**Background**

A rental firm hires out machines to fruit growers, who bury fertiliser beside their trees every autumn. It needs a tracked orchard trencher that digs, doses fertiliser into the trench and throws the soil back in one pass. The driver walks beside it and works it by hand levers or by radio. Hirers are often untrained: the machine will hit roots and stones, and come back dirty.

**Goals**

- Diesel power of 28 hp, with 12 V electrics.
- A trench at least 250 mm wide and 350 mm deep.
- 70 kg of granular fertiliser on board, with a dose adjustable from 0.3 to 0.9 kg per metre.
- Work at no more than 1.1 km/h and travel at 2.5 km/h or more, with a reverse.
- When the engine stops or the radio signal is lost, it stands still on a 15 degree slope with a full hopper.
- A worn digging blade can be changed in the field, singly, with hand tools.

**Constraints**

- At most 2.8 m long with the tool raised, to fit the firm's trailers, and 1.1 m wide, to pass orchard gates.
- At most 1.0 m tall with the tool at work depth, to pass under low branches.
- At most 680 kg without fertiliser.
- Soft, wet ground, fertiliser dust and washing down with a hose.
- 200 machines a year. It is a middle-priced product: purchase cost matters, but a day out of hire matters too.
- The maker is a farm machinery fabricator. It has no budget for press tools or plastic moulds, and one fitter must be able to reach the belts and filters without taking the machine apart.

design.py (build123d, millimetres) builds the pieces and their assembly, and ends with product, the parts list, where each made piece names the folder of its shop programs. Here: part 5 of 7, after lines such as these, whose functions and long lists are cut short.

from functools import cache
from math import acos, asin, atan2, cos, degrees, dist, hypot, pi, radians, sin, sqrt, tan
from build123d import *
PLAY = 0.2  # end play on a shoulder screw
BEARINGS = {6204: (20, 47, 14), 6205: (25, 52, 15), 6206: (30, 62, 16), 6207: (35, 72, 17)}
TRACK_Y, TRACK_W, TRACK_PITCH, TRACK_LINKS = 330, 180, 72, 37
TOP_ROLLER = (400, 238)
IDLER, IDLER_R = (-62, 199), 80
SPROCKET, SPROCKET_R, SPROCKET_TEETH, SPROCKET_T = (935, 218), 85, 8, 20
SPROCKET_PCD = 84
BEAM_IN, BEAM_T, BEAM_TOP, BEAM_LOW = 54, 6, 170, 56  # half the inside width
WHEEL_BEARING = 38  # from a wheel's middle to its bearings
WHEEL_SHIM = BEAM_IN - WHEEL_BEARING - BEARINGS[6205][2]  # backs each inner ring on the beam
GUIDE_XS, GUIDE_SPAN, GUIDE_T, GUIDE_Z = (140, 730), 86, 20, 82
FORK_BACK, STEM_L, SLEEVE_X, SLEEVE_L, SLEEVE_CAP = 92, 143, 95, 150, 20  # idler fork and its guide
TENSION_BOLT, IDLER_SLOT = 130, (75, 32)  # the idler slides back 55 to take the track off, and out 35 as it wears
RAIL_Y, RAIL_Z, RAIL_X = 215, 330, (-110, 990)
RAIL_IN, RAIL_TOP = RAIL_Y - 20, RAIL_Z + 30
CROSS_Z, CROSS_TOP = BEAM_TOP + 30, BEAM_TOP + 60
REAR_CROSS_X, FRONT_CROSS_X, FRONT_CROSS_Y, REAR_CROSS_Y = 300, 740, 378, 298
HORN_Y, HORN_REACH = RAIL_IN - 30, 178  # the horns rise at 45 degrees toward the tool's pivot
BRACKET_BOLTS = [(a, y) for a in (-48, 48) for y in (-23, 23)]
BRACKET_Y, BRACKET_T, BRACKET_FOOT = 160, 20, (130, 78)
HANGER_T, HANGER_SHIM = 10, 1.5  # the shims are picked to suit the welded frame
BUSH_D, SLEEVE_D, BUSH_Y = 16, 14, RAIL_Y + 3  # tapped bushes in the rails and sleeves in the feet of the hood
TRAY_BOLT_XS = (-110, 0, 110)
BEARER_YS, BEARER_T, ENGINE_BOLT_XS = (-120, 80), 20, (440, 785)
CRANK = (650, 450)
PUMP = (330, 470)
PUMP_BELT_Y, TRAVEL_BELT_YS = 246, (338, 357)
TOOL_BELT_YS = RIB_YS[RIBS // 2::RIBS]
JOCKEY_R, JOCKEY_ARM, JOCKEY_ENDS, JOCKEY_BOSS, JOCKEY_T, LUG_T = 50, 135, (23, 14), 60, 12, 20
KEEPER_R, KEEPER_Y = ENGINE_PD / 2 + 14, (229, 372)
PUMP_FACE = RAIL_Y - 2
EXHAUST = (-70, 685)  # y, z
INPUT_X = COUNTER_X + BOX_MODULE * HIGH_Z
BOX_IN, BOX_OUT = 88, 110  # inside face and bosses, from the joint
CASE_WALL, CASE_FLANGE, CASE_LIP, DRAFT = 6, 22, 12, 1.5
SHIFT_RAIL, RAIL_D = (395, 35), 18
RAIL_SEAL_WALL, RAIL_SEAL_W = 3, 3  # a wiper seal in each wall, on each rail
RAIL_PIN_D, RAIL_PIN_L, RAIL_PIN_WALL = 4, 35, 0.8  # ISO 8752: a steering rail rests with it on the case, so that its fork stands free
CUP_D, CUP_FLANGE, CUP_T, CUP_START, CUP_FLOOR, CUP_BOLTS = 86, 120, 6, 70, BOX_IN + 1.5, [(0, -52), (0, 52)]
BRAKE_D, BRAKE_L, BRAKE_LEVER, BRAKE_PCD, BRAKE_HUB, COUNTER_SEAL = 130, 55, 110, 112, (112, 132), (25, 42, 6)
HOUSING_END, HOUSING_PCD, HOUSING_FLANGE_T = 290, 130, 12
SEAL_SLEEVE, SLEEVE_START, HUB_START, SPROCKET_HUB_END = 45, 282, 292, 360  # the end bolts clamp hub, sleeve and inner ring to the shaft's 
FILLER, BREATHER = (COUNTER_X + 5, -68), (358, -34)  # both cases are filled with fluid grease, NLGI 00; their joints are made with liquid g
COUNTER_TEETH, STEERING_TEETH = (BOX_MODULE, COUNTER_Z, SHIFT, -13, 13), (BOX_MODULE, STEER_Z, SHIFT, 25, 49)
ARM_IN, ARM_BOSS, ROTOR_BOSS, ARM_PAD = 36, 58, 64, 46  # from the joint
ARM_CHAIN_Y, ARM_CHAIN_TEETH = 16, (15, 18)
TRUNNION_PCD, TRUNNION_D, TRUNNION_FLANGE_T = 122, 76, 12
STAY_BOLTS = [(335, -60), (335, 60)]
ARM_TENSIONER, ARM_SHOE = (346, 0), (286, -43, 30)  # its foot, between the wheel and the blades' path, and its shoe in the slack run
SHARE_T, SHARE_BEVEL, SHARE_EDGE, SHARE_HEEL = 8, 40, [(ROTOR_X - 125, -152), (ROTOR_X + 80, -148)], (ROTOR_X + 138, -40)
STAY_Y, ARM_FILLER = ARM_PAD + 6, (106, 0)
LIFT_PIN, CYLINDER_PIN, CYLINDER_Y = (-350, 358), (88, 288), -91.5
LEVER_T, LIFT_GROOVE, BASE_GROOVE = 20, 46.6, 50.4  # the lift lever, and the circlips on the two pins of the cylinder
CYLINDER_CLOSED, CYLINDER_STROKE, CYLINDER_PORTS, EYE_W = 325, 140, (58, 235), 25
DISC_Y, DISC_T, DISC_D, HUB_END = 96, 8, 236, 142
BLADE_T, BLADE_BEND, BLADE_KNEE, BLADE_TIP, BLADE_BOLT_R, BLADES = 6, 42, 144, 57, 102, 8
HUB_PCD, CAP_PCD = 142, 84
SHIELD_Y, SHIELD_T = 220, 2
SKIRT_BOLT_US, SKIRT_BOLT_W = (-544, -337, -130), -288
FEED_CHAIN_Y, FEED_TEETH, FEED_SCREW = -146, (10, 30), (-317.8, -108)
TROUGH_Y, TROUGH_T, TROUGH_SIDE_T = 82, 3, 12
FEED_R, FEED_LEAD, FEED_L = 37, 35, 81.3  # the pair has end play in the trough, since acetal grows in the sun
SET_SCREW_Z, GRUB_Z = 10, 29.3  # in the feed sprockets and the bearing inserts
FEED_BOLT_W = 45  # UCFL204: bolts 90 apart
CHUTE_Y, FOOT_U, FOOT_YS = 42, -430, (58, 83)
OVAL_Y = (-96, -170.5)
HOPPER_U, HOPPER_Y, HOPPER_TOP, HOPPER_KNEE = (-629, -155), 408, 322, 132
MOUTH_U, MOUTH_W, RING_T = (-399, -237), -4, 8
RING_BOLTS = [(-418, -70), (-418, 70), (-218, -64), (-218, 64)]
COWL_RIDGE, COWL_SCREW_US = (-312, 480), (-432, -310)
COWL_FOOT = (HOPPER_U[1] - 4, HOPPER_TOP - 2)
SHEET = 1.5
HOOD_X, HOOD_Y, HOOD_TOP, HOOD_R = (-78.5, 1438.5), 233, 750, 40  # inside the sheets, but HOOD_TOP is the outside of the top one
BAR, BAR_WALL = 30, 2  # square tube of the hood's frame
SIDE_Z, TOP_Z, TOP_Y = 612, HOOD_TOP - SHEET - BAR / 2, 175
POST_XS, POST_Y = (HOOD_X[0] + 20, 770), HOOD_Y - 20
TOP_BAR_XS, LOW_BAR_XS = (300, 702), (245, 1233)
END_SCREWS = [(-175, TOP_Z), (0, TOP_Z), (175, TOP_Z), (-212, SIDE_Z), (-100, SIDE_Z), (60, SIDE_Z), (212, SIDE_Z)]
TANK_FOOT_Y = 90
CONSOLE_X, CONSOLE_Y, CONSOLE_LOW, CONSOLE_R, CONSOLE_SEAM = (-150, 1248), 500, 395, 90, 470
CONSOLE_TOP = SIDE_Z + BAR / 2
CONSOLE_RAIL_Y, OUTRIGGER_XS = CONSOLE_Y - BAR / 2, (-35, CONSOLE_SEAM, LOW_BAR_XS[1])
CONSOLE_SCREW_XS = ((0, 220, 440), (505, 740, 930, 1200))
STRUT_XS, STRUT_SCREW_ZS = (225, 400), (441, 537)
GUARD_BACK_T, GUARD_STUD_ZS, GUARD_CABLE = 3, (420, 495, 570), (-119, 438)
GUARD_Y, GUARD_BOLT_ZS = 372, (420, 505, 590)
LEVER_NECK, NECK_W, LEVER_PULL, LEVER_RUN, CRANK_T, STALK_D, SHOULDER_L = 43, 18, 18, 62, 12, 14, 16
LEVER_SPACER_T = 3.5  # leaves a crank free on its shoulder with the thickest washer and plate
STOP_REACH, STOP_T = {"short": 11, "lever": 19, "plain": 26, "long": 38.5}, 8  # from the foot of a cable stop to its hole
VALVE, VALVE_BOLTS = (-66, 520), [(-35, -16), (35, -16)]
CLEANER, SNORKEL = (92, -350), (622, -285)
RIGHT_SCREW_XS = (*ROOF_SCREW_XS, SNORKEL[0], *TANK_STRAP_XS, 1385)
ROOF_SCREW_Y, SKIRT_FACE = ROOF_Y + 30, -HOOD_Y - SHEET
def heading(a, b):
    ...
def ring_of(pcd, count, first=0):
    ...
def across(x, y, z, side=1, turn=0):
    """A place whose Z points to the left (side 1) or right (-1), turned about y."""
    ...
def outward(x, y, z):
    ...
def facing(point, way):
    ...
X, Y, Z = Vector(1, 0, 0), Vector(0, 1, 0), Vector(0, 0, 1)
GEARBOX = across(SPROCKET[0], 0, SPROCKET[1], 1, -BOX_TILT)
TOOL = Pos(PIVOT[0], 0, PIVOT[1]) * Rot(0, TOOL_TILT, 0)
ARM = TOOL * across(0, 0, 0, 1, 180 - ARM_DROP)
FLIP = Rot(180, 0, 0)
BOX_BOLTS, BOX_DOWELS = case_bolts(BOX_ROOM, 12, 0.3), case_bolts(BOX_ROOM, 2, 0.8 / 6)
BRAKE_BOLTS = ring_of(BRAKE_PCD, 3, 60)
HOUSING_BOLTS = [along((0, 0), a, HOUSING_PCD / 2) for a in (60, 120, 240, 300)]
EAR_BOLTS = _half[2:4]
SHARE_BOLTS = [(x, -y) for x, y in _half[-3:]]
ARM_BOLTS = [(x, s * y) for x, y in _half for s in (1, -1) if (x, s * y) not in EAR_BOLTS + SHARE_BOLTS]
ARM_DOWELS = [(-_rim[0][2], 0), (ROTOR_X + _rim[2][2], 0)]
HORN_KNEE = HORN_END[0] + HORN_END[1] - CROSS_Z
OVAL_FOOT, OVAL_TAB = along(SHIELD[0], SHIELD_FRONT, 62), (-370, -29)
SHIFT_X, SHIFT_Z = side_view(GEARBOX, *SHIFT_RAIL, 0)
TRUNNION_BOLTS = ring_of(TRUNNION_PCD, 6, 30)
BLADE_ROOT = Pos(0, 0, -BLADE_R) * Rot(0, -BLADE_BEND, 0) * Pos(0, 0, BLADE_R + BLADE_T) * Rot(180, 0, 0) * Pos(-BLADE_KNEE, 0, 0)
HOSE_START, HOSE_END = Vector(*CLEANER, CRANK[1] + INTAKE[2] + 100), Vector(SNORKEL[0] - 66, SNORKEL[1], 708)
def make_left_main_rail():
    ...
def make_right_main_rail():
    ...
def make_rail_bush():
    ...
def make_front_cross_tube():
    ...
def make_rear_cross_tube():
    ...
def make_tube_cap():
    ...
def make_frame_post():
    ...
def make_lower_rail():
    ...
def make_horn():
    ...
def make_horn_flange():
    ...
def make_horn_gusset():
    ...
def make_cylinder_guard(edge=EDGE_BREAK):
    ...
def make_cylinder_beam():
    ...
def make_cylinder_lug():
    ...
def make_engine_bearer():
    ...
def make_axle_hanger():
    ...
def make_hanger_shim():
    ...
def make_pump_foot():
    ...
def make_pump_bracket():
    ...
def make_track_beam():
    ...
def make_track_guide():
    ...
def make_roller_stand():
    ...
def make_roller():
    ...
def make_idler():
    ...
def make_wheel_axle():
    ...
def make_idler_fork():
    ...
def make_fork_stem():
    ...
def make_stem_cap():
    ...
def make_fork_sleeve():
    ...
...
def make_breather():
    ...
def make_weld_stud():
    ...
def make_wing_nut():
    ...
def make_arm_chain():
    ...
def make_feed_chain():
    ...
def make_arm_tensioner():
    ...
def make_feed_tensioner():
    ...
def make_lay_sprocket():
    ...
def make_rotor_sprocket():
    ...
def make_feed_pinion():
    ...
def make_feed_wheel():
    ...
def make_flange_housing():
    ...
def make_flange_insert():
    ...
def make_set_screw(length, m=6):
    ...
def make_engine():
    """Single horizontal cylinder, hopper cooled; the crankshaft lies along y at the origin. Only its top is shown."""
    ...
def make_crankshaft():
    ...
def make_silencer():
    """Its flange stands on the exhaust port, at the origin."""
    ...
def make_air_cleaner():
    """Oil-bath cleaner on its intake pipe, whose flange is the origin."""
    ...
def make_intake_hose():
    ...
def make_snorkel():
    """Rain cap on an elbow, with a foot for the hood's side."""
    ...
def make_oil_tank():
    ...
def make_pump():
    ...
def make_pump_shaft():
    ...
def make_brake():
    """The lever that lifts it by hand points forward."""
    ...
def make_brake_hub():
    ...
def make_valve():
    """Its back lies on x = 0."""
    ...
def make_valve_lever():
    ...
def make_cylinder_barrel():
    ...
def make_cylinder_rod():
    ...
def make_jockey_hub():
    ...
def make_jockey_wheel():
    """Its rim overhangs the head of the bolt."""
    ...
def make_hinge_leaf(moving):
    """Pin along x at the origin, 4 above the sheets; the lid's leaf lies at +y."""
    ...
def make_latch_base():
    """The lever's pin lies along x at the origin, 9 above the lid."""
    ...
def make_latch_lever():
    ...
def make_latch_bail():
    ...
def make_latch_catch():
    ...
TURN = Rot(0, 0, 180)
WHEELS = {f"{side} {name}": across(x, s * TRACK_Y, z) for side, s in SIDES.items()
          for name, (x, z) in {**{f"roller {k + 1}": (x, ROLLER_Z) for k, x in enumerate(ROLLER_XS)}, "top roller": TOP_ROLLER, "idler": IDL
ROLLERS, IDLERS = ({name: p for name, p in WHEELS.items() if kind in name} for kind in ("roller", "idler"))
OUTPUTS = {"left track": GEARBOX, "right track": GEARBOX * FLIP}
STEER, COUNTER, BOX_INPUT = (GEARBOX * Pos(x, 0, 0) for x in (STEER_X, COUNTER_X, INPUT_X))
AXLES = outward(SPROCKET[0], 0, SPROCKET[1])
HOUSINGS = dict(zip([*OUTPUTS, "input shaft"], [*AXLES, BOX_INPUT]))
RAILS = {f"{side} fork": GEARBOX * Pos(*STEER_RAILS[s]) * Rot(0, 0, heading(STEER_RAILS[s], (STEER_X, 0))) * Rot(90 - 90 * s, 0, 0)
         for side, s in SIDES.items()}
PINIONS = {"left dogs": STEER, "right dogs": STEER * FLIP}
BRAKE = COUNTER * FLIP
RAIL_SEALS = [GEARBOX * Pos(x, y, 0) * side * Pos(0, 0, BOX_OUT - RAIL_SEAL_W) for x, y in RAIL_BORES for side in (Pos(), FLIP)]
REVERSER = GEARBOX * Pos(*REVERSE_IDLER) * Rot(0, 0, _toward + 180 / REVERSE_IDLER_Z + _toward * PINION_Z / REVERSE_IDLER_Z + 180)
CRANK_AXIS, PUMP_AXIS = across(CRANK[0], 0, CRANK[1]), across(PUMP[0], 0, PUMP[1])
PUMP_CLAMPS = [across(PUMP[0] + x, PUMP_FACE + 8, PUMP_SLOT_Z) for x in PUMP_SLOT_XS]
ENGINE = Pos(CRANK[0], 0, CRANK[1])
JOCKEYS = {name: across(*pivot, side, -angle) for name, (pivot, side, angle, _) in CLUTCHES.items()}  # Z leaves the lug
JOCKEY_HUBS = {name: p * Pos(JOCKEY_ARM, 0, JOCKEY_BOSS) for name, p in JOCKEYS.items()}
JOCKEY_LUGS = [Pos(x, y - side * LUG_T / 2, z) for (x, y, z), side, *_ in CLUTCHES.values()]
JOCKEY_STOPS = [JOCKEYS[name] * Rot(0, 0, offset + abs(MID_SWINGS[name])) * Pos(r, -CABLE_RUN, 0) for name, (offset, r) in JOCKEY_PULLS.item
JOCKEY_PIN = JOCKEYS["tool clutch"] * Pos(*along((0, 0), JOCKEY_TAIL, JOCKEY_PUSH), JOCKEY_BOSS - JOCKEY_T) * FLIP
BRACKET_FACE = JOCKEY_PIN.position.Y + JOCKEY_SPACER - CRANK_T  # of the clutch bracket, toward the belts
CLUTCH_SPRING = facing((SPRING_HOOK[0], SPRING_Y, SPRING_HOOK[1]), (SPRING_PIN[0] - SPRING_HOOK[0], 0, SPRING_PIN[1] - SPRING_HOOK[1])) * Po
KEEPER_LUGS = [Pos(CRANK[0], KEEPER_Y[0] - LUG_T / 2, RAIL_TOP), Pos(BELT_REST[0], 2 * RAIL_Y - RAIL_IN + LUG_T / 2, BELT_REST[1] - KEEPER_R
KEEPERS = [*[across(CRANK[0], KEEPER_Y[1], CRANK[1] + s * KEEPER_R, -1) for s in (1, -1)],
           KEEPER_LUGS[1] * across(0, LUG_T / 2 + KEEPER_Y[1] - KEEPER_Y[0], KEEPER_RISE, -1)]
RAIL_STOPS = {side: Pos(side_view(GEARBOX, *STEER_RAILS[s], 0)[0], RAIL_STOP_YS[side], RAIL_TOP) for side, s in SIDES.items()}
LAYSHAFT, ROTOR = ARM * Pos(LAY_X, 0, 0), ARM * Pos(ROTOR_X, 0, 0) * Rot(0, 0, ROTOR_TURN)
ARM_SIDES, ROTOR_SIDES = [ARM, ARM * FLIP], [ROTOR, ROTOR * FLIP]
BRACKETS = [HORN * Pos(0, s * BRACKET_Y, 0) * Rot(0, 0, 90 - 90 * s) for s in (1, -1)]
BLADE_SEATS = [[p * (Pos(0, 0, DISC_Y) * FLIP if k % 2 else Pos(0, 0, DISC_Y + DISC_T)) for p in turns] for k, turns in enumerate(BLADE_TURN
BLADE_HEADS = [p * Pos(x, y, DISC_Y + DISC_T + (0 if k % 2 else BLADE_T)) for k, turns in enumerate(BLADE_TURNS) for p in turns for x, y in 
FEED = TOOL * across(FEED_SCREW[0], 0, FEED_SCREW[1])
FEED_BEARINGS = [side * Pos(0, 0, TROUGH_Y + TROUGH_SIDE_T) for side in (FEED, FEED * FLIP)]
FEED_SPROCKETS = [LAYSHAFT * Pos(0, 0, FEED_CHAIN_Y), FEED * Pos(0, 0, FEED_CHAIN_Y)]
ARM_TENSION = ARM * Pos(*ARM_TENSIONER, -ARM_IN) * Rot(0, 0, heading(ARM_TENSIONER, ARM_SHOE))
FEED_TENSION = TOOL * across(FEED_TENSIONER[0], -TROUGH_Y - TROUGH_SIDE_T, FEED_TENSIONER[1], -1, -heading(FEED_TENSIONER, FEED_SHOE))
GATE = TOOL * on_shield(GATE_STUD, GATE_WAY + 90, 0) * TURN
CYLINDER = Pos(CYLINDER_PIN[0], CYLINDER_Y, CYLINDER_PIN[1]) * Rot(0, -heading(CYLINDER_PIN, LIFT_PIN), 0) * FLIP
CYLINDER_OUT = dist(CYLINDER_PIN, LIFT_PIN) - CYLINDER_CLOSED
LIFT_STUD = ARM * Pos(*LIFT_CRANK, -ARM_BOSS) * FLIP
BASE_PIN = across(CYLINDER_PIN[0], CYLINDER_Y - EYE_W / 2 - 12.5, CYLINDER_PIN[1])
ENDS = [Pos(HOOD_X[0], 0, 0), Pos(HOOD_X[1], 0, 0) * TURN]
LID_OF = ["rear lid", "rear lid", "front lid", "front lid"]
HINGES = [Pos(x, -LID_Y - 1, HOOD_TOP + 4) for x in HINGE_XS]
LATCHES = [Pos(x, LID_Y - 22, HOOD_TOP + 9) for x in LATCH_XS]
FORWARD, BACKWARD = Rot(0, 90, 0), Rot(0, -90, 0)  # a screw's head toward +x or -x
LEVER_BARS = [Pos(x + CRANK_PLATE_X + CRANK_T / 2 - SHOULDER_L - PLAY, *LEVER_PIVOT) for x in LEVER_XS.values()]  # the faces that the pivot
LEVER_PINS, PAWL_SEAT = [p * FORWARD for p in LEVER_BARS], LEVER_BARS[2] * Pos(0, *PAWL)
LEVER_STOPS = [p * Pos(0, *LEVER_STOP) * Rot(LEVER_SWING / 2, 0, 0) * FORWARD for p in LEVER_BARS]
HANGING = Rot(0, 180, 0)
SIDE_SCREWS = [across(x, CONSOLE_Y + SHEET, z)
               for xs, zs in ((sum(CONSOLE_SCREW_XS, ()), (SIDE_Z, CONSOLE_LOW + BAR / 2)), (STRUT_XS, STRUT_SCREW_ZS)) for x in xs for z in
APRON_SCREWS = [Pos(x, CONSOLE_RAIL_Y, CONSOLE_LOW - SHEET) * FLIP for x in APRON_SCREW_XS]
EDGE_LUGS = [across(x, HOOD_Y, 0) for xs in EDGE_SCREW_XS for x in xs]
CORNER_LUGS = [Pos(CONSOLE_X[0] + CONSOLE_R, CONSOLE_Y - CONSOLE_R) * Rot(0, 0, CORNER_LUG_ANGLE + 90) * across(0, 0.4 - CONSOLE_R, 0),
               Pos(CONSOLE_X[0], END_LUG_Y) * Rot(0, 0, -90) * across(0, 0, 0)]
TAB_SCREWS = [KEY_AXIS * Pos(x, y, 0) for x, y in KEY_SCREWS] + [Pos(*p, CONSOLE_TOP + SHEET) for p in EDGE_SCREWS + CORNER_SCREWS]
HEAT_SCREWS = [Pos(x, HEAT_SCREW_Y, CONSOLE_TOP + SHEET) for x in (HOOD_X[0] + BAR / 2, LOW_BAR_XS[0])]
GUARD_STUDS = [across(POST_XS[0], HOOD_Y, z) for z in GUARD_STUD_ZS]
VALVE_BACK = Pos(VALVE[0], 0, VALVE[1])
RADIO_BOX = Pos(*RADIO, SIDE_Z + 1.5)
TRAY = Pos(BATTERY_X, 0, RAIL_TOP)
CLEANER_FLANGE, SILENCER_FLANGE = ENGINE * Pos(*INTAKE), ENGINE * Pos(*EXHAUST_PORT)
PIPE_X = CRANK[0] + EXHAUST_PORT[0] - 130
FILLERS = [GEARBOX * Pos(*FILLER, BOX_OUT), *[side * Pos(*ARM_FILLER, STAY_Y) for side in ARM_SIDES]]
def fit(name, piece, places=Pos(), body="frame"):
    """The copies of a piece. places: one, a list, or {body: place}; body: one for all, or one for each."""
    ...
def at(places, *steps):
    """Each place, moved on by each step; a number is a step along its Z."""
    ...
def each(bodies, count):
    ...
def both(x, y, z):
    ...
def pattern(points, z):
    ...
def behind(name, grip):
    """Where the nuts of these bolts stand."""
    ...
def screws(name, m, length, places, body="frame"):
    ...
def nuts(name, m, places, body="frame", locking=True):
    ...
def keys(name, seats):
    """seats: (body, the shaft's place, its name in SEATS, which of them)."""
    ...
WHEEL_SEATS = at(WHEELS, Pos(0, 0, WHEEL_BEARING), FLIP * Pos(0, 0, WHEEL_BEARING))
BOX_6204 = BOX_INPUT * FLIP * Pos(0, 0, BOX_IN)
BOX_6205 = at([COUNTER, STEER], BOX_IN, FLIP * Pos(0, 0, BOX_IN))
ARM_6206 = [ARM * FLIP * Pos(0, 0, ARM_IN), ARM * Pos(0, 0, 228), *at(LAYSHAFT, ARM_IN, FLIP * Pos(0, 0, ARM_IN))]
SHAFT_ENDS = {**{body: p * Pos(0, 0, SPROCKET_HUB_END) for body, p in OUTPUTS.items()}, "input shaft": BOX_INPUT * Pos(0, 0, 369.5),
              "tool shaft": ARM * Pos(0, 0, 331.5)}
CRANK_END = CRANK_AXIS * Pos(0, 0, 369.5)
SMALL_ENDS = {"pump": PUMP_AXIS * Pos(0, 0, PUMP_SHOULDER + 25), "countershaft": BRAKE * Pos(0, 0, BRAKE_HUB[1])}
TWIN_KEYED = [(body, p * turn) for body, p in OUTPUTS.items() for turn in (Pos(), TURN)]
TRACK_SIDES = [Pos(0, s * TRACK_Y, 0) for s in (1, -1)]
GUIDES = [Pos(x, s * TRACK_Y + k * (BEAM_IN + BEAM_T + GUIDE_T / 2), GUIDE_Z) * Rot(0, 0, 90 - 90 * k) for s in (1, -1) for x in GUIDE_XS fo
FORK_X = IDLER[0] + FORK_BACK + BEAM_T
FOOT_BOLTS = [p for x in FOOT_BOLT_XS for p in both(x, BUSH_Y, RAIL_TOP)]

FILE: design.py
# The screws that go into rivet nuts, and what they clamp
RIVETED = {"Snorkel bolt": 4 + SHEET, "Oil tank bolt": 3, "Skirt screw": SHEET, "End plate screw": SHEET, "Console top screw": SHEET,
           "Console side screw": SHEET, "Clip bolt": 1.6, "Bracket bolt": 3 + SHEET, "Cradle bolt": 4 + SHEET}

if __name__ == "__main__":
    assembly = Compound(children=[
        # Main frame
        *fit("Left main rail", make_left_main_rail(), Pos(0, RAIL_Y, RAIL_Z)),  # Left main rail
        *fit("Right main rail", make_right_main_rail(), Pos(0, -RAIL_Y, RAIL_Z)),  # Right main rail
        *fit("Rail bush", make_rail_bush(), at(FOOT_BOLTS + [TRAY * Pos(dx, -BUSH_Y, 0) for dx in TRAY_BOLT_XS], -14)),  # Rail bush
        *fit("Front cross tube", make_front_cross_tube(), Pos(FRONT_CROSS_X, 0, CROSS_Z)),  # Front cross tube
        *fit("Rear cross tube", make_rear_cross_tube(), Pos(REAR_CROSS_X, 0, CROSS_Z)),  # Rear cross tube
        *fit("Tube cap", make_tube_cap(), both(FRONT_CROSS_X, FRONT_CROSS_Y + 1.5, CROSS_Z) + both(REAR_CROSS_X, REAR_CROSS_Y + 1.5, CROSS_Z)),  # Tube cap
        *fit("Frame post", make_frame_post(), both(FRONT_CROSS_X, RAIL_Y, CROSS_TOP) + both(REAR_CROSS_X, RAIL_Y, CROSS_TOP)),  # Frame post
        *fit("Lower rail", make_lower_rail(), both(HORN_KNEE, HORN_Y, CROSS_Z)),  # Lower rail
        *fit("Horn", make_horn(), at(both(HORN_KNEE, HORN_Y, CROSS_Z), Rot(0, -135, 0))),  # Horn
        *fit("Horn flange", make_horn_flange(), at(BRACKETS, -12)),  # Horn flange
        *fit("Horn gusset", make_horn_gusset(), both(0, RAIL_IN + 3, 0)),  # Horn gusset
        *fit("Cylinder guard", make_cylinder_guard(), Pos(0, -RAIL_IN - 7.5, 0)),  # Cylinder guard
        *fit("Cylinder beam", make_cylinder_beam(), Pos(CYLINDER_PIN[0], 0, CROSS_Z)),  # Cylinder beam
        *fit("Cylinder lug", make_cylinder_lug(), [Pos(CYLINDER_PIN[0], CYLINDER_Y + s * (EYE_W / 2 + 6.5), CYLINDER_PIN[1]) for s in (1, -1)]),  # Cylinder lug
        *fit("Engine bearer", make_engine_bearer(), [Pos(0, y, CROSS_TOP) for y in BEARER_YS]),  # Engine bearer
        *fit("Axle hanger", make_axle_hanger(), both(SPROCKET[0], RAIL_IN - HANGER_T / 2, SPROCKET[1])),  # Axle hanger
        *fit("Pump foot", make_pump_foot(), Pos(PUMP[0], PUMP_FACE - 6, 0)),  # Pump foot
        *fit("Lower keeper lug", make_lower_keeper_lug(), KEEPER_LUGS),  # Lower keeper lug
        *fit("Long cable stop", make_long_cable_stop(), RAIL_STOPS["left"]),  # Long cable stop
        *fit("Short cable stop", make_short_cable_stop(), RAIL_STOPS["right"]),  # Short cable stop
        # Track units
        *fit("Track beam", make_track_beam(), TRACK_SIDES),  # Track beam
        *fit("Roller stand", make_roller_stand(), at(TRACK_SIDES, Pos(TOP_ROLLER[0], 0, TOP_ROLLER[1]))),  # Roller stand
        *fit("Fork sleeve", make_fork_sleeve(), at(TRACK_SIDES, Pos(SLEEVE_X, 0, CROSS_Z))),  # Fork sleeve
        *fit("Sleeve cap", make_sleeve_cap(), at(TRACK_SIDES, Pos(SLEEVE_X + SLEEVE_L, 0, CROSS_Z))),  # Sleeve cap
        *fit("Idler fork", make_idler_fork(), at(TRACK_SIDES, Pos(IDLER[0], 0, IDLER[1]))),  # Idler fork
        *fit("Fork stem", make_fork_stem(), at(TRACK_SIDES, Pos(FORK_X, 0, IDLER[1]))),  # Fork stem
        *fit("Stem cap", make_stem_cap(), at(TRACK_SIDES, Pos(FORK_X + STEM_L, 0, IDLER[1]))),  # Stem cap

        *screws("Tension bolt", 16, TENSION_BOLT, at(TRACK_SIDES, Pos(FORK_X + STEM_L + 6 + TENSION_BOLT, 0, CROSS_Z) * FORWARD)),  # Tension bolt
        *nuts("Tension lock nut", 16, at(TRACK_SIDES, Pos(SLEEVE_X + SLEEVE_L + SLEEVE_CAP, 0, CROSS_Z) * FORWARD), locking=False),  # Tension lock nut
        *nuts("Sleeve nut", 10, at(TRACK_SIDES, Pos(SLEEVE_X + 35, 0, CROSS_Z + 30)), locking=False),  # Sleeve nut
        *screws("Stem set bolt", 10, 16, at(TRACK_SIDES, Pos(SLEEVE_X + 35, 0, IDLER[1] + 41))),  # Stem set bolt
        *fit("Track guide", make_track_guide(), GUIDES),  # Track guide
        *screws("Guide bolt", 10, 40, at(GUIDES, *[across(s * GUIDE_SPAN / 2, GUIDE_T / 2, 0) for s in (1, -1)])),  # Guide bolt
        *nuts("Guide nut", 10, behind("Guide bolt", GUIDE_T + BEAM_T)),  # Guide nut
        *fit("Roller", make_roller(), ROLLERS),  # Roller
        *fit("Idler", make_idler(), IDLERS),  # Idler
        *fit("Wheel axle", make_wheel_axle(), at(WHEELS, 0)),  # Wheel axle
        *fit("Wheel bearing inner", make_inner_ring(6205), WHEEL_SEATS),  # Wheel bearing inner
        *fit("Wheel bearing outer", make_outer_ring(6205), WHEEL_SEATS, each(WHEELS, 2)),  # Wheel bearing outer
        *fit("Wheel shim", make_ring(25.1, 32, WHEEL_SHIM), at(WHEEL_SEATS, BEARINGS[6205][2])),  # Wheel shim
        *fit("Axle washer", make_ring(17, 30, 3), at(WHEEL_SEATS, BEAM_IN + BEAM_T - WHEEL_BEARING)),  # Axle washer
        *screws("Axle bolt", 16, 30, at(WHEEL_SEATS, BEAM_IN + BEAM_T + 3 - WHEEL_BEARING)),  # Axle bolt
        *fit("Sprocket hub", make_sprocket_hub(), OUTPUTS),  # Sprocket hub
        *fit("Sprocket", make_sprocket(), at(OUTPUTS, TRACK_Y - SPROCKET_T / 2), list(OUTPUTS)),  # Sprocket
        *screws("Sprocket bolt", 10, 30, at(OUTPUTS, *pattern(ring_of(SPROCKET_PCD, 4, 45), TRACK_Y + SPROCKET_T / 2)), each(OUTPUTS, 4)),  # Sprocket bolt
        *fit("Track", make_track(), TRACK_SIDES),  # Track
        # Gearbox
        *fit("Left gearbox half", make_left_gearbox_half(), GEARBOX),  # Left gearbox half
        *fit("Right gearbox half", make_right_gearbox_half(), GEARBOX),  # Right gearbox half
        *fit("Gearbox dowel", make_ring(0, 8, 24), at(GEARBOX, *pattern(BOX_DOWELS, -CASE_LIP))),  # Gearbox dowel
        *screws("Gearbox bolt", 8, 35, at(GEARBOX, *pattern(BOX_BOLTS, CASE_LIP))),  # Gearbox bolt
        *nuts("Gearbox nut", 8, behind("Gearbox bolt", 2 * CASE_LIP)),  # Gearbox nut
        *fit("Filler ring", make_ring(16, 20, 1.5), FILLERS, ["frame", "lift", "lift"]),  # Filler ring
        *fit("Filler plug", make_filler_plug(), at(FILLERS, 1.5), ["frame", "lift", "lift"]),  # Filler plug
        *fit("Breather", make_breather(), GEARBOX * Pos(*BREATHER, -BOX_OUT) * FLIP),  # Breather
        *fit("Shaft housing", make_shaft_housing(), at(HOUSINGS, 0)),  # Shaft housing
        *fit("Housing flange", make_housing_flange(), at(HOUSINGS, BOX_OUT)),  # Housing flange
        *fit("Hanger flange", make_hanger_flange(), at(AXLES, RAIL_IN - HANGER_T - HANGER_SHIM - HOUSING_FLANGE_T)),  # Hanger flange
        *fit("Hanger shim", make_hanger_shim(), at(AXLES, *pattern([(0, y) for _, y in HOUSING_BOLTS[::2]], RAIL_IN - HANGER_T - HANGER_SHIM))),  # Hanger shim
        *screws("Housing bolt", 10, 25, at(HOUSINGS, *pattern(HOUSING_BOLTS, BOX_OUT + HOUSING_FLANGE_T))),  # Housing bolt
        *screws("Hanger bolt", 10, 22, at(AXLES, *pattern(HOUSING_BOLTS, RAIL_IN))),  # Hanger bolt
        *fit("Track shaft", make_track_shaft(), OUTPUTS),  # Track shaft
        *fit("Bull gear", make_bull_gear(), OUTPUTS),  # Bull gear
        *fit("Gear circlip", make_circlip(33, 42, 1.5), at(OUTPUTS, 23.5), list(OUTPUTS)),  # Gear circlip
        *fit("Case bearing inner", make_inner_ring(6207), at(OUTPUTS, BOX_IN), list(OUTPUTS)),  # Case bearing inner
        *fit("Case bearing outer", make_outer_ring(6207), at(OUTPUTS, BOX_IN)),  # Case bearing outer
        *fit("Housing bearing inner", make_inner_ring(6207), at(HOUSINGS, 265), list(HOUSINGS)),  # Housing bearing inner
        *fit("Housing bearing outer", make_outer_ring(6207), at(HOUSINGS, 265)),  # Housing bearing outer
        *fit("Seal sleeve", make_seal_sleeve(), HOUSINGS),  # Seal sleeve
        *fit("Housing seal", make_seal(SEAL_SLEEVE, 72, 7), at(HOUSINGS, HOUSING_END - 7)),  # Housing seal
        *fit("Steering shaft", make_steering_shaft(), STEER, "steering shaft"),  # Steering shaft
        *fit("Centre gear", make_centre_gear(), STEER, "steering shaft"),  # Centre gear
        *fit("Steering pinion", make_steering_pinion(), PINIONS),  # Steering pinion
        *fit("Brake cone", make_brake_cone(), PINIONS),  # Brake cone
        *fit("Brake cup", make_brake_cup(), at(PINIONS, 0)),  # Brake cup
        *screws("Lock bolt", 6, 16, at(at(PINIONS, *pattern(CUP_BOLTS, CUP_FLOOR - CUP_T)), FLIP)),  # Lock bolt
        *fit("Steering rail", make_steering_rail(), RAILS),  # Steering rail
        *fit("Steering fork", make_steering_fork(), at(RAILS, STEERING_TEETH[-1] + 0.4), list(RAILS)),  # Steering fork
        *fit("Rail seal", make_ring(RAIL_D, RAIL_D + 2 * RAIL_SEAL_WALL, RAIL_SEAL_W), RAIL_SEALS),  # Rail seal
        *fit("Rail pin", make_spring_pin(), at(RAILS, Pos(0, 0, BOX_OUT + RAIL_PIN_D / 2) * FORWARD), list(RAILS)),  # Rail pin
        *fit("Return spring", make_return_spring(), at(RAILS, -160)),  # Return spring
        *fit("Spring seat", make_ring(8.4, 32, 2), at(RAILS, -162), list(RAILS)),  # Spring seat
        *screws("Spring bolt", 8, 16, at(RAILS, Pos(0, 0, -162) * FLIP), list(RAILS)),  # Spring bolt
        *fit("Countershaft", make_countershaft(), COUNTER, "countershaft"),  # Countershaft
        *fit("Low gear", make_low_gear(), COUNTER, "countershaft"),  # Low gear
        *fit("Reverse gear", make_reverse_gear(), COUNTER, "countershaft"),  # Reverse gear
        *fit("High gear", make_high_gear(), COUNTER, "countershaft"),  # High gear
        *fit("Reverse idler", make_reverse_idler(), REVERSER, "reverse idler"),  # Reverse idler
        *fit("Idler pin", make_idler_pin(), REVERSER),  # Idler pin
        *fit("Idler circlip", make_circlip(15.2, 21, 1), at(REVERSER, -BOX_OUT - 1.05) + at(LEVER_PINS, SHOULDER_L + PLAY + 0.05)),  # Idler circlip
        *fit("Input shaft", make_input_shaft(), BOX_INPUT, "input shaft"),  # Input shaft
        *fit("Sliding cluster", make_sliding_cluster(), BOX_INPUT, "cluster"),  # Sliding cluster
        *fit("Small bearing inner", make_inner_ring(6204), BOX_6204, "input shaft"),  # Small bearing inner
        *fit("Small bearing outer", make_outer_ring(6204), BOX_6204),  # Small bearing outer
        *fit("Counter bearing inner", make_inner_ring(6205), BOX_6205, each(("countershaft", "steering shaft"), 2)),  # Counter bearing inner
        *fit("Counter bearing outer", make_outer_ring(6205), BOX_6205),  # Counter bearing outer
        *fit("Counter seal", make_seal(*COUNTER_SEAL), at(BRAKE, BOX_OUT - COUNTER_SEAL[2])),  # Counter seal
        *fit("Brake", make_brake(), BRAKE),  # Brake
        *fit("Brake hub", make_brake_hub(), BRAKE, "countershaft"),  # Brake hub
        *screws("Brake bolt", 6, 65, at(BRAKE, *pattern(BRAKE_BOLTS, BOX_OUT + BRAKE_L))),  # Brake bolt
        *fit("Shift rail", make_shift_rail(), across(SHIFT_X, 0, SHIFT_Z), "shift"),  # Shift rail
        *fit("Shift fork", make_shift_fork(), GEARBOX * Pos(*SHIFT_RAIL, 27) * Rot(0, 0, heading(SHIFT_RAIL, (INPUT_X, 0))), "shift"),  # Shift fork
        *keys("Axle key", [(*shaft, "track", 1) for shaft in TWIN_KEYED] + [("input shaft", BOX_INPUT, "input", 1)]),  # Axle key
        *keys("Feather key", [("input shaft", BOX_INPUT, "input", 0)]),  # Feather key
        *keys("Gear key", [("countershaft", COUNTER, "counter", k) for k in range(3)]),  # Gear key
        *fit("End washer", make_ring(13, 45, 5), at(SHAFT_ENDS, 0) + at(ROTOR_SIDES, 128), [*SHAFT_ENDS, "rotor", "rotor"]),  # End washer
        *screws("End bolt", 12, 25, at(SHAFT_ENDS, 5), list(SHAFT_ENDS)),  # End bolt
        # Engine and belts
        *fit("Engine", make_engine(), ENGINE),  # Engine
        *fit("Crankshaft", make_crankshaft(), CRANK_AXIS, "crankshaft"),  # Crankshaft
        *fit("Engine washer", make_ring(17, 30, 3), [Pos(x, y, CROSS_TOP + BEARER_T + 18) for x in ENGINE_BOLT_XS for y in BEARER_YS]),  # Engine washer
        *screws("Engine bolt", 16, 40, [Pos(x, y, CROSS_TOP + BEARER_T + 21) for x in ENGINE_BOLT_XS for y in BEARER_YS]),  # Engine bolt
        *fit("Engine pulley", make_engine_pulley(), CRANK_AXIS, "crankshaft"),  # Engine pulley
        *keys("Crank key", [("crankshaft", CRANK_AXIS, "crank", 0)]),  # Crank key
        *fit("Crank washer", make_ring(13, 60, 5), CRANK_END, "crankshaft"),  # Crank washer
        *screws("Crank bolt", 12, 25, at(CRANK_END, 5), "crankshaft"),  # Crank bolt
        *fit("Travel pulley", make_travel_pulley(), BOX_INPUT, "input shaft"),  # Travel pulley
        *fit("Tool pulley", make_tool_pulley(), ARM, "tool shaft"),  # Tool pulley
        *fit("Pulley spacer", make_pulley_spacer(), ARM, "tool shaft"),  # Pulley spacer
        *fit("Pump pulley", make_pump_pulley(), PUMP_AXIS, "pump"),  # Pump pulley
        *fit("Travel belt", make_travel_belt(), [Pos(0, y, 0) for y in TRAVEL_BELT_YS]),  # Travel belt
        *fit("Tool belt", make_tool_belt(), [Pos(0, y, 0) for y in TOOL_BELT_YS]),  # Tool belt
        *fit("Pump belt", make_pump_belt(), Pos(0, PUMP_BELT_Y, 0)),  # Pump belt
        *fit("Upper keeper lug", make_upper_keeper_lug(), Pos(CRANK[0], KEEPER_Y[0] - LUG_T / 2, SIDE_Z - BAR / 2) * HANGING),  # Upper keeper lug
        *fit("Keeper pin", make_keeper_pin(), KEEPERS),  # Keeper pin
        *fit("Tool jockey lug", make_tool_jockey_lug(), JOCKEY_LUGS[0]),  # Tool jockey lug
        *fit("Travel jockey lug", make_travel_jockey_lug(), JOCKEY_LUGS[1]),  # Travel jockey lug
        *fit("Clutch cable stop", make_clutch_cable_stop(), JOCKEY_STOPS),  # Clutch cable stop
        *fit("Clutch bracket", make_clutch_bracket(), Pos(0, BRACKET_FACE + CRANK_T / 2, 0)),  # Clutch bracket
        *fit("Clutch spring", make_clutch_spring(), CLUTCH_SPRING),  # Clutch spring
        *fit("Jockey spacer", make_jockey_spacer(), JOCKEY_PIN, "tool clutch"),  # Jockey spacer
        *fit("Jockey boss", make_jockey_boss(), JOCKEYS),  # Jockey boss
        *fit("Jockey arm", make_jockey_arm(), at(JOCKEYS, JOCKEY_BOSS - JOCKEY_T), list(JOCKEYS)),  # Jockey arm
        *fit("Jockey pivot", make_shoulder_screw(16, JOCKEY_BOSS), at(JOCKEYS, JOCKEY_BOSS + PLAY)),  # Jockey pivot
        *fit("Jockey hub", make_jockey_hub(), JOCKEY_HUBS),  # Jockey hub
        *fit("Jockey wheel", make_jockey_wheel(), at(JOCKEY_HUBS, 0), ["tool jockey", "travel jockey"]),  # Jockey wheel
        *fit("Jockey washer", make_ring(13, 24, 2.5), at(JOCKEY_HUBS, 66), list(JOCKEYS)),  # Jockey washer
        *screws("Jockey bolt", 12, 80, at(JOCKEY_HUBS, 68.5), list(JOCKEYS)),  # Jockey bolt
        *fit("Silencer", make_silencer(), SILENCER_FLANGE),  # Silencer
        *screws("Silencer bolt", 8, 20, at(SILENCER_FLANGE, Pos(38, 0, 8), Pos(-38, 0, 8))),  # Silencer bolt
        *fit("Tail pipe", make_tail_pipe(), Pos(PIPE_X, *EXHAUST)),  # Tail pipe
        *screws("Pipe bolt", 6, 10, Pos(PIPE_X - 20, EXHAUST[0], EXHAUST[1] + 29)),  # Pipe bolt
        *fit("Air cleaner", make_air_cleaner(), CLEANER_FLANGE),  # Air cleaner
        *screws("Cleaner bolt", 8, 20, at(CLEANER_FLANGE, across(38, -8, 0, -1), across(-38, -8, 0, -1))),  # Cleaner bolt
        *fit("Intake hose", make_intake_hose()),  # Intake hose
        *fit("Hose clip", make_ring(58, 59.4, 12), [Pos(HOSE_START + 5 * Z), facing(HOSE_END - 18 * X, X)]),  # Hose clip
        *fit("Snorkel", make_snorkel(), Pos(*SNORKEL, 0)),  # Snorkel
        *screws("Snorkel bolt", 6, 20, across(SNORKEL[0], SKIRT_FACE - 4, SIDE_Z, -1)),  # Snorkel bolt
        # Hydraulics
        *fit("Pump bracket", make_pump_bracket(), Pos(PUMP[0], PUMP_FACE + 4, PUMP[1])),  # Pump bracket
        *fit("Pump", make_pump(), PUMP_AXIS),  # Pump
        *fit("Pump shaft", make_pump_shaft(), PUMP_AXIS, "pump"),  # Pump shaft
        *screws("Pump bolt", 8, 20, at(PUMP_AXIS, *[Pos(x, 0, PUMP_FACE - 12) * FLIP for x in (45, -45)])),  # Pump bolt
        *keys("Small key", [("pump", PUMP_AXIS, "pump", 0), ("layshaft", LAYSHAFT, "lay", 1), ("countershaft", COUNTER, "counter", 3)]),  # Small key
        *fit("Pump washer", make_ring(6.4, 24, 2), SMALL_ENDS),  # Pump washer
        *screws("Pump end bolt", 6, 12, at(SMALL_ENDS, 2), list(SMALL_ENDS)),  # Pump end bolt
        *fit("Oil tank", make_oil_tank()),  # Oil tank
        *screws("Oil tank bolt", 6, 20, [Pos(x, TANK_FOOT_Y, CONSOLE_TOP + 3) for x in (HOOD_X[0] + BAR / 2, LOW_BAR_XS[0])]),  # Oil tank bolt
        *fit("Heat shield", make_heat_shield()),  # Heat shield
        *fit("Valve", make_valve(), VALVE_BACK),  # Valve
        *fit("Valve lever", make_valve_lever(), VALVE_BACK, "valve lever"),  # Valve lever
        *screws("Valve bolt", 8, 60, at(VALVE_BACK, *[Pos(-50, y, z) * BACKWARD for y, z in VALVE_BOLTS])),  # Valve bolt
        *fit("Cylinder barrel", make_cylinder_barrel(), CYLINDER, "cylinder"),  # Cylinder barrel
        *fit("Cylinder rod", make_cylinder_rod(), CYLINDER * Pos(CYLINDER_OUT, 0, 0), "cylinder rod"),  # Cylinder rod
        *fit("Cylinder pin", make_cylinder_pin(), BASE_PIN),  # Cylinder pin
        *fit("Pin circlip", make_circlip(23.9, 32, 1.2), [BASE_PIN * Pos(0, 0, BASE_GROOVE + 0.05), LIFT_STUD * Pos(0, 0, LIFT_GROOVE + 0.05)], ["frame", "lift"]),  # Pin circlip
        # Tool arm
        *fit("Pivot web", make_pivot_web(), BRACKETS),  # Pivot web
        *fit("Pivot base", make_pivot_base(), BRACKETS),  # Pivot base
        *fit("Pivot rib", make_pivot_rib(), at(BRACKETS, Pos(0, BRACKET_T / 2, 0))),  # Pivot rib
        *fit("Pivot bush", make_pivot_bush(), at(BRACKETS, across(0, 0, HORN_REACH))),  # Pivot bush
        *fit("Grease nipple", make_grease_nipple(), at(BRACKETS, HORN_REACH + 56)),  # Grease nipple
        *fit("Pivot bolt", make_cap_screw(12, 25), at(BRACKETS, *pattern(BRACKET_BOLTS, 12))),  # Pivot bolt
        *fit("Arm half", make_arm_half(), ARM_SIDES, "lift"),  # Arm half
        *fit("Arm dowel", make_ring(0, 8, 24), at(ARM, *pattern(ARM_DOWELS, -CASE_LIP)), "lift"),  # Arm dowel
        *screws("Arm bolt", 8, 35, at(ARM, *pattern(ARM_BOLTS, CASE_LIP)), "lift"),  # Arm bolt
        *nuts("Arm nut", 8, at(at(ARM, *pattern(ARM_BOLTS + SHARE_BOLTS, -CASE_LIP), *pattern(EAR_BOLTS, -CASE_LIP - 5)), FLIP), "lift"),  # Arm nut
        *fit("Centre share", make_centre_share(), at(ARM, CASE_LIP), "lift"),  # Centre share
        *fit("Left trunnion", make_left_trunnion(), ARM, "lift"),  # Left trunnion
        *fit("Right trunnion", make_right_trunnion(), ARM * FLIP, "lift"),  # Right trunnion
        *fit("Trunnion flange", make_trunnion_flange(), at(ARM, ARM_BOSS), "lift"),  # Trunnion flange
        *fit("Lift lever", make_lift_lever(), at(ARM, -ARM_BOSS - LEVER_T), "lift"),  # Lift lever
        *fit("Lift pin", make_lift_pin(), LIFT_STUD, "lift"),  # Lift pin
        *screws("Trunnion bolt", 10, 25, at(ARM, *pattern(TRUNNION_BOLTS, ARM_BOSS + TRUNNION_FLANGE_T)), "lift"),  # Trunnion bolt
        *fit("Lever washer", make_ring(10.5, 20, 2), PUMP_CLAMPS + at(ARM * FLIP, *pattern(TRUNNION_BOLTS, ARM_BOSS + LEVER_T)), ["frame"] * 2 + ["lift"] * len(TRUNNION_BOLTS)),  # Lever washer
        *screws("Lever bolt", 10, 35, at(ARM * FLIP, *pattern(TRUNNION_BOLTS, ARM_BOSS + LEVER_T + 2)), "lift"),  # Lever bolt
        *fit("Tool shaft", make_tool_shaft(), ARM, "tool shaft"),  # Tool shaft
        *fit("Arm pinion", make_arm_pinion(), ARM, "tool shaft"),  # Arm pinion
        *fit("Layshaft", make_layshaft(), LAYSHAFT, "layshaft"),  # Layshaft
        *fit("Arm wheel", make_arm_wheel(), LAYSHAFT, "layshaft"),  # Arm wheel
        *fit("Lay sprocket", make_lay_sprocket(), at(LAYSHAFT, ARM_CHAIN_Y), "layshaft"),  # Lay sprocket
        *fit("Arm chain", make_arm_chain(), at(ARM, ARM_CHAIN_Y), "lift"),  # Arm chain
        *fit("Arm tensioner", make_arm_tensioner(), ARM_TENSION, "lift"),  # Arm tensioner
        *screws("Arm tensioner bolt", 10, 70, at(ARM_TENSION, 56), "lift"),  # Arm tensioner bolt
        *fit("Arm plug", make_set_screw(12, 10), ARM * Pos(*ARM_TENSIONER, STAY_Y - 1), "lift"),  # Arm plug
        *fit("Rotor sprocket", make_rotor_sprocket(), at(ROTOR, ARM_CHAIN_Y), "rotor"),  # Rotor sprocket
        *fit("Rotor shaft", make_rotor_shaft(), ROTOR, "rotor"),  # Rotor shaft
        *keys("Pinion key", [("tool shaft", ARM, "tool", 0)]),  # Pinion key
        *keys("Layshaft key", [("layshaft", p, "lay", 0) for p in (LAYSHAFT, LAYSHAFT * TURN)]),  # Layshaft key
        *keys("Pulley key", [("tool shaft", ARM, "tool", 1)]),  # Pulley key
        *keys("Sprocket key", [("rotor", p, "rotor", 0) for p in (ROTOR, ROTOR * TURN)]),  # Sprocket key
        *keys("Hub key", [("rotor", p, "rotor", k) for p in (ROTOR, ROTOR * TURN) for k in (2, 1)] + [(*shaft, "track", 0) for shaft in TWIN_KEYED]),  # Hub key
        *fit("Arm bearing inner", make_inner_ring(6206), ARM_6206, each(("tool shaft", "layshaft"), 2)),  # Arm bearing inner
        *fit("Arm bearing outer", make_outer_ring(6206), ARM_6206, "lift"),  # Arm bearing outer
        *fit("Rotor bearing cone", make_taper_cone(), at(ROTOR_SIDES, Pos(0, 0, ARM_IN + TAPER_T) * FLIP), "rotor"),  # Rotor bearing cone
        *fit("Rotor bearing cup", make_taper_cup(), at(ROTOR_SIDES, Pos(0, 0, ARM_IN + TAPER_T) * FLIP), "lift"),  # Rotor bearing cup
        *fit("Bearing shim", make_ring(63, 80, 1), at(ROTOR_SIDES, ARM_IN + TAPER_T), "lift"),  # Bearing shim
        *fit("Rotor seal", make_seal(40, 62, 7), at(ROTOR_SIDES, ROTOR_BOSS - 7), "lift"),  # Rotor seal
        *fit("Layshaft seal", make_seal(30, 47, 7), at(LAYSHAFT * FLIP, ARM_BOSS - 5), "lift"),  # Layshaft seal
        *fit("Bore plug", make_ring(0, 47, 7), at(LAYSHAFT, ARM_BOSS - 5), "lift"),  # Bore plug
        # Rotor
        *fit("Rotor hub", make_rotor_hub(), ROTOR_SIDES, "rotor"),  # Rotor hub
        *fit("Seal shroud", make_seal_shroud(), ROTOR_SIDES, "rotor"),  # Seal shroud
        *screws("Hub bolt", 12, 25, at(ROTOR_SIDES, 133), "rotor"),  # Hub bolt
        *fit("Hub cap", make_hub_cap(), at(ROTOR_SIDES, HUB_END), "rotor"),  # Hub cap
        *screws("Cap bolt", 6, 16, at(ROTOR_SIDES, *pattern(ring_of(CAP_PCD, 6, 30), HUB_END + 6)), "rotor"),  # Cap bolt
        *fit("Blade disc", make_blade_disc(), at(ROTOR_SIDES, DISC_Y), "rotor"),  # Blade disc
        *screws("Disc bolt", 12, 35, at(ROTOR_SIDES, *pattern(ring_of(HUB_PCD, 6), DISC_Y + DISC_T + 10)), "rotor"),  # Disc bolt
        *nuts("Disc nut", 12, behind("Disc bolt", DISC_T + 10), "rotor"),  # Disc nut
        *fit("Left blade", make_left_blade(), at(BLADE_SEATS[0] + BLADE_SEATS[3], BLADE_ROOT.inverse()), "rotor"),  # Left blade
        *fit("Right blade", make_right_blade(), at(BLADE_SEATS[1] + BLADE_SEATS[2], BLADE_ROOT.inverse()), "rotor"),  # Right blade
        *screws("Blade bolt", 10, 30, BLADE_HEADS, "rotor"),  # Blade bolt
        *nuts("Blade nut", 10, behind("Blade bolt", DISC_T + BLADE_T), "rotor"),  # Blade nut
        # Soil hood
        *fit("Soil hood", make_soil_hood(), TOOL, "lift"),  # Soil hood
        *fit("Soil hood side", make_soil_hood_side(), at(TOOL, *both(0, SHIELD_Y + SHIELD_T / 2, 0)), "lift"),  # Soil hood side
        *fit("Hood stay", make_hood_stay(), at(TOOL, *both(0, STAY_Y + 2.5, 0)), "lift"),  # Hood stay
        *screws("Stay bolt", 10, 20, at(ARM_SIDES, *pattern(STAY_BOLTS, STAY_Y + 5)), "lift"),  # Stay bolt
        *fit("Skirt", make_skirt(), at(TOOL, *both(0, SHIELD_Y + 1.5 * SHIELD_T, 0)), "lift"),  # Skirt
        *screws("Skirt bolt", 8, 16, at(TOOL, *[p for u in SKIRT_BOLT_US for p in outward(u, SHIELD_Y + 2 * SHIELD_T, SKIRT_BOLT_W)], *at(FLAP_PLACES, SHIELD_T)), "lift"),  # Skirt bolt
        *nuts("Skirt nut", 8, behind("Skirt bolt", 2 * SHIELD_T), "lift"),  # Skirt nut
        *fit("Rear flap", make_rear_flap(), TOOL, "lift"),  # Rear flap
        # Feeder and hopper
        *fit("Trough", make_trough(), TOOL, "lift"),  # Trough

        *fit("Trough side", make_trough_side(), at(TOOL, *both(0, TROUGH_Y + TROUGH_SIDE_T / 2, 0)), "lift"),  # Trough side
        *fit("Feeder foot", make_feeder_foot(), at(TOOL, *both(0, sum(FOOT_YS) / 2, 0)), "lift"),  # Feeder foot
        *screws("Foot bolt", 8, 16, at(at(TOOL, *FOOT_PLACES), TROUGH_T) + at(TOOL * OVAL_FOOT_PLACE, 2), "lift"),  # Foot bolt
        *nuts("Foot nut", 8, behind("Foot bolt", TROUGH_T + SHIELD_T + 0.1)[:-1] + behind("Foot bolt", 2 + SHIELD_T)[-1:], "lift"),  # Foot nut
        *fit("Feeder ear", make_feeder_ear(), at(TOOL, *both(0, CASE_LIP + 2.5, 0)), "lift"),  # Feeder ear
        *screws("Ear bolt", 8, 45, at(ARM, *pattern(EAR_BOLTS, CASE_LIP + 5), *pattern(SHARE_BOLTS, CASE_LIP + SHARE_T)), "lift"),  # Ear bolt
        *fit("Chute back", make_chute_back(), TOOL, "lift"),  # Chute back
        *fit("Chute side", make_chute_side(), [TOOL * Pos(0, s * (CHUTE_Y - 1), 0) for s in (1, -1)], "lift"),  # Chute side
        *fit("Chute floor", make_chute_floor(), TOOL, "lift"),  # Chute floor
        *fit("Gate", make_gate(), GATE, "gate"),  # Gate
        *fit("Gate stud", make_weld_stud(), [GATE, *GUARD_STUDS], ["lift"] + ["frame"] * len(GUARD_STUDS)),  # Gate stud
        *fit("Gate nut", make_wing_nut(), GATE * Pos(0, 0, 2) * Rot(0, 0, 90), "lift"),  # Gate nut
        *fit("Feed shaft", make_feed_shaft(), FEED, "feed screw"),  # Feed shaft
        *fit("Left feed screw", make_left_feed_screw(), FEED, "feed screw"),  # Left feed screw
        *fit("Right feed screw", make_right_feed_screw(), at(FEED, -FEED_L), "feed screw"),  # Right feed screw
        *keys("Feed key", [("feed screw", FEED, "feed", k) for k in (2, 1)]),  # Feed key
        *keys("Feed wheel key", [("feed screw", FEED, "feed", 0)]),  # Feed wheel key
        *fit("Flange housing", make_flange_housing(), FEED_BEARINGS, "lift"),  # Flange housing
        *fit("Flange insert", make_flange_insert(), FEED_BEARINGS, "feed screw"),  # Flange insert
        *screws("Flange bolt", 10, 22, at(FEED_BEARINGS, Pos(0, FEED_BOLT_W, 12), Pos(0, -FEED_BOLT_W, 12)) + at(PUMP_CLAMPS, 2), ["lift"] * 4 + ["frame"] * 2),  # Flange bolt
        *fit("Insert set screw", make_set_screw(5), at(FEED_BEARINGS, across(0, 15, GRUB_Z)), "feed screw"),  # Insert set screw
        *fit("Feed pinion", make_feed_pinion(), FEED_SPROCKETS[0], "layshaft"),  # Feed pinion
        *fit("Feed wheel", make_feed_wheel(), FEED_SPROCKETS[1], "feed screw"),  # Feed wheel
        *fit("Sprocket set screw", make_set_screw(8), [p * across(0, r + 8, SET_SCREW_Z) for p, r in zip(FEED_SPROCKETS, (8, 10))], ["layshaft", "feed screw"]),  # Sprocket set screw
        *fit("Feed chain", make_feed_chain(), TOOL * Pos(0, FEED_CHAIN_Y, 0) * Rot(90, 0, 0), "lift"),  # Feed chain
        *fit("Feed tensioner", make_feed_tensioner(), FEED_TENSION, "lift"),  # Feed tensioner
        *fit("Oval guard face", make_oval_guard_face(), TOOL * Pos(0, OVAL_Y[1] - SHEET / 2, 0), "lift"),  # Oval guard face
        *fit("Oval guard rim", make_oval_guard_rim(), TOOL * Pos(0, sum(OVAL_Y) / 2, 0), "lift"),  # Oval guard rim
        *fit("Oval guard tab", make_oval_guard_tab(), TOOL * Pos(0, OVAL_Y[0] + 1, 0), "lift"),  # Oval guard tab
        *fit("Oval guard foot", make_oval_guard_foot(), TOOL * OVAL_FOOT_PLACE, "lift"),  # Oval guard foot
        *screws("Tab bolt", 6, 12, [TOOL * across(OVAL_TAB[0], OVAL_Y[0], OVAL_TAB[1], -1), *TAB_SCREWS], ["lift"] + ["frame"] * len(TAB_SCREWS)),  # Tab bolt
        *fit("Hopper left wall", make_hopper_left_wall(), TOOL, "lift"),  # Hopper left wall
        *fit("Hopper right wall", make_hopper_right_wall(), TOOL * TURN, "lift"),  # Hopper right wall
        *fit("Hopper rear wall", make_hopper_rear_wall(), TOOL * Rot(0, 0, 90), "lift"),  # Hopper rear wall
        *fit("Hopper front wall", make_hopper_front_wall(), TOOL * Rot(0, 0, -90), "lift"),  # Hopper front wall
        *fit("Hopper ring", make_hopper_ring(), at(TOOL, MOUTH_W - RING_T), "lift"),  # Hopper ring
        *fit("Baffle", make_baffle(), TOOL, "lift"),  # Baffle
        *screws("Ring bolt", 8, 12, at(at(TOOL, *pattern(RING_BOLTS, MOUTH_W - RING_T - TROUGH_T)), FLIP), "lift"),  # Ring bolt
        *fit("Cowl side", make_cowl_side(), at(TOOL, *both(0, HOPPER_Y - SHEET / 2, 0)), "lift"),  # Cowl side
        *fit("Cowl roof", make_cowl_roof(), TOOL * Pos(COWL_FOOT[0], 0, COWL_FOOT[1]) * Rot(0, -heading(COWL_FOOT, COWL_RIDGE), 0) * FLIP, "lift"),  # Cowl roof
        *screws("Cowl bolt", 6, 12, at(TOOL, *[p for u in COWL_SCREW_US for p in outward(u, HOPPER_Y + SHEET, HOPPER_TOP - 12)]), "lift"),  # Cowl bolt
        *nuts("Cowl nut", 6, behind("Cowl bolt", 2 * SHEET), "lift"),  # Cowl nut
        # Hood
        *fit("Rear foot rail", make_rear_foot_rail(), both(0, BUSH_Y, RAIL_TOP + BAR / 2)),  # Rear foot rail
        *fit("Front foot rail", make_front_foot_rail(), both(0, BUSH_Y, RAIL_TOP + BAR / 2)),  # Front foot rail
        *fit("Foot sleeve", make_foot_sleeve(), FOOT_BOLTS),  # Foot sleeve
        *screws("Foot rail bolt", 8, 40, at(FOOT_BOLTS, BAR) + at(FEED_TENSION, 30), ["frame"] * len(FOOT_BOLTS) + ["lift"]),  # Foot rail bolt
        *fit("Hood post", make_hood_post(), [p for x in POST_XS for p in both(x, POST_Y, 0)]),  # Hood post
        *fit("Left side rail", make_left_side_rail(), Pos(0, HOOD_Y - BAR / 2, SIDE_Z)),  # Left side rail
        *fit("Right side rail", make_right_side_rail(), Pos(0, BAR / 2 - HOOD_Y, SIDE_Z)),  # Right side rail
        *fit("Top rail", make_top_rail(), both(0, TOP_Y, TOP_Z)),  # Top rail
        *fit("Low end bar", make_low_end_bar(), at(ENDS, Pos(BAR / 2, 0, SIDE_Z))),  # Low end bar
        *fit("Top end bar", make_top_end_bar(), at(ENDS, Pos(BAR / 2, 0, TOP_Z))),  # Top end bar
        *fit("Corner upright", make_corner_upright(), at(ENDS, *both(BAR / 2, TOP_Y, 0))),  # Corner upright
        *fit("Top cross bar", make_top_cross_bar(), [Pos(x, 0, TOP_Z) for x in TOP_BAR_XS]),  # Top cross bar
        *fit("Low cross bar", make_low_cross_bar(), [Pos(x, 0, SIDE_Z) for x in LOW_BAR_XS]),  # Low cross bar
        *fit("Left hood skirt", make_left_hood_skirt()),  # Left hood skirt
        *fit("Right hood skirt", make_right_hood_skirt()),  # Right hood skirt
        *screws("Skirt screw", 6, 16, [across(RIGHT_SCREW_XS[-1], SKIRT_FACE, SIDE_Z, -1), *HEAT_SCREWS]),  # Skirt screw
        *fit("Valve plate", make_valve_plate(), VALVE_BACK),  # Valve plate
        *fit("Radio shelf", make_radio_shelf(), at(RADIO_BOX, -3)),  # Radio shelf
        *fit("Rear plate", make_rear_plate(), ENDS[0]),  # Rear plate
        *fit("Front plate", make_front_plate(), ENDS[1]),  # Front plate
        *screws("End plate screw", 6, 16, at(ENDS, *[Pos(-SHEET, y, z) * BACKWARD for y, z in END_SCREWS])),  # End plate screw
        *fit("Rear lid", make_rear_lid(), Pos(0, 0, HOOD_TOP - SHEET), "rear lid"),  # Rear lid
        *fit("Front lid", make_front_lid(), Pos(0, 0, HOOD_TOP - SHEET), "front lid"),  # Front lid
        *fit("Hinge leaf", make_hinge_leaf(False), HINGES),  # Hinge leaf
        *fit("Lid leaf", make_hinge_leaf(True), HINGES, LID_OF),  # Lid leaf
        *fit("Latch base", make_latch_base(), LATCHES, LID_OF),  # Latch base
        *fit("Latch lever", make_latch_lever(), LATCHES, [f"latch {k}" for k in range(1, 5)]),  # Latch lever
        *fit("Latch bail", make_latch_bail(), LATCHES, [f"bail {k}" for k in range(1, 5)]),  # Latch bail
        *fit("Latch catch", make_latch_catch(), LATCHES),  # Latch catch
        # Console and controls
        *fit("Outrigger", make_outrigger(), [Pos(x, 0, SIDE_Z) for x in OUTRIGGER_XS]),  # Outrigger
        *fit("Console top rail", make_console_top_rail(), Pos(0, CONSOLE_RAIL_Y, SIDE_Z)),  # Console top rail
        *fit("Console low rail", make_console_low_rail(), Pos(0, CONSOLE_RAIL_Y, CONSOLE_LOW + BAR / 2)),  # Console low rail
        *fit("Console upright", make_console_upright(), [Pos(x, CONSOLE_RAIL_Y, 0) for x in OUTRIGGER_XS]),  # Console upright
        *fit("Console strut", make_console_strut(), [Pos(x, CONSOLE_RAIL_Y, 0) for x in STRUT_XS]),  # Console strut
        *fit("Console lug", make_console_lug(), [Pos(0, 0, CONSOLE_TOP - STOP_T / 2) * p for p in EDGE_LUGS + CORNER_LUGS]),  # Console lug
        *fit("Console rear top", make_console_rear_top(), Pos(0, 0, CONSOLE_TOP)),  # Console rear top
        *fit("Console front top", make_console_front_top(), Pos(0, 0, CONSOLE_TOP)),  # Console front top
        *fit("Console rear side", make_console_rear_side()),  # Console rear side
        *fit("Console front side", make_console_front_side()),  # Console front side
        *screws("Console top screw", 6, 16, [Pos(x + 18, CONSOLE_RAIL_Y, CONSOLE_TOP + SHEET) for xs in CONSOLE_SCREW_XS for x in xs]),  # Console top screw
        *screws("Console side screw", 6, 16, SIDE_SCREWS + APRON_SCREWS),  # Console side screw
        *fit("Belt apron", make_belt_apron()),  # Belt apron
        *fit("Belt guard back", make_belt_guard_back()),  # Belt guard back
        *fit("Belt guard face", make_belt_guard_face()),  # Belt guard face
        *fit("Belt guard rim", make_belt_guard_rim()),  # Belt guard rim
        *screws("Guard bolt", 6, 12, [Pos(CONSOLE_X[0] - 2 * SHEET, GUARD_Y + 17, z) * BACKWARD for z in GUARD_BOLT_ZS]),  # Guard bolt
        *nuts("Guard nut", 6, behind("Guard bolt", 2 * SHEET) + at(GUARD_STUDS, GUARD_BACK_T)),  # Guard nut
        *fit("Lever bar", make_lever_bar(), at(LEVER_BARS, Pos(-CRANK_T, 0, 0))),  # Lever bar
        *fit("Lever pin", make_lever_pin(), LEVER_PINS),  # Lever pin
        *fit("Lever spacer", make_ring(10.5, 25, LEVER_SPACER_T), at(PAWL_SEAT, Pos((SHOULDER_L - CRANK_T - LEVER_SPACER_T) / 2, 0, 0) * FORWARD)),  # Lever spacer
        *fit("Lever cable stop", make_lever_cable_stop(), LEVER_STOPS),  # Lever cable stop
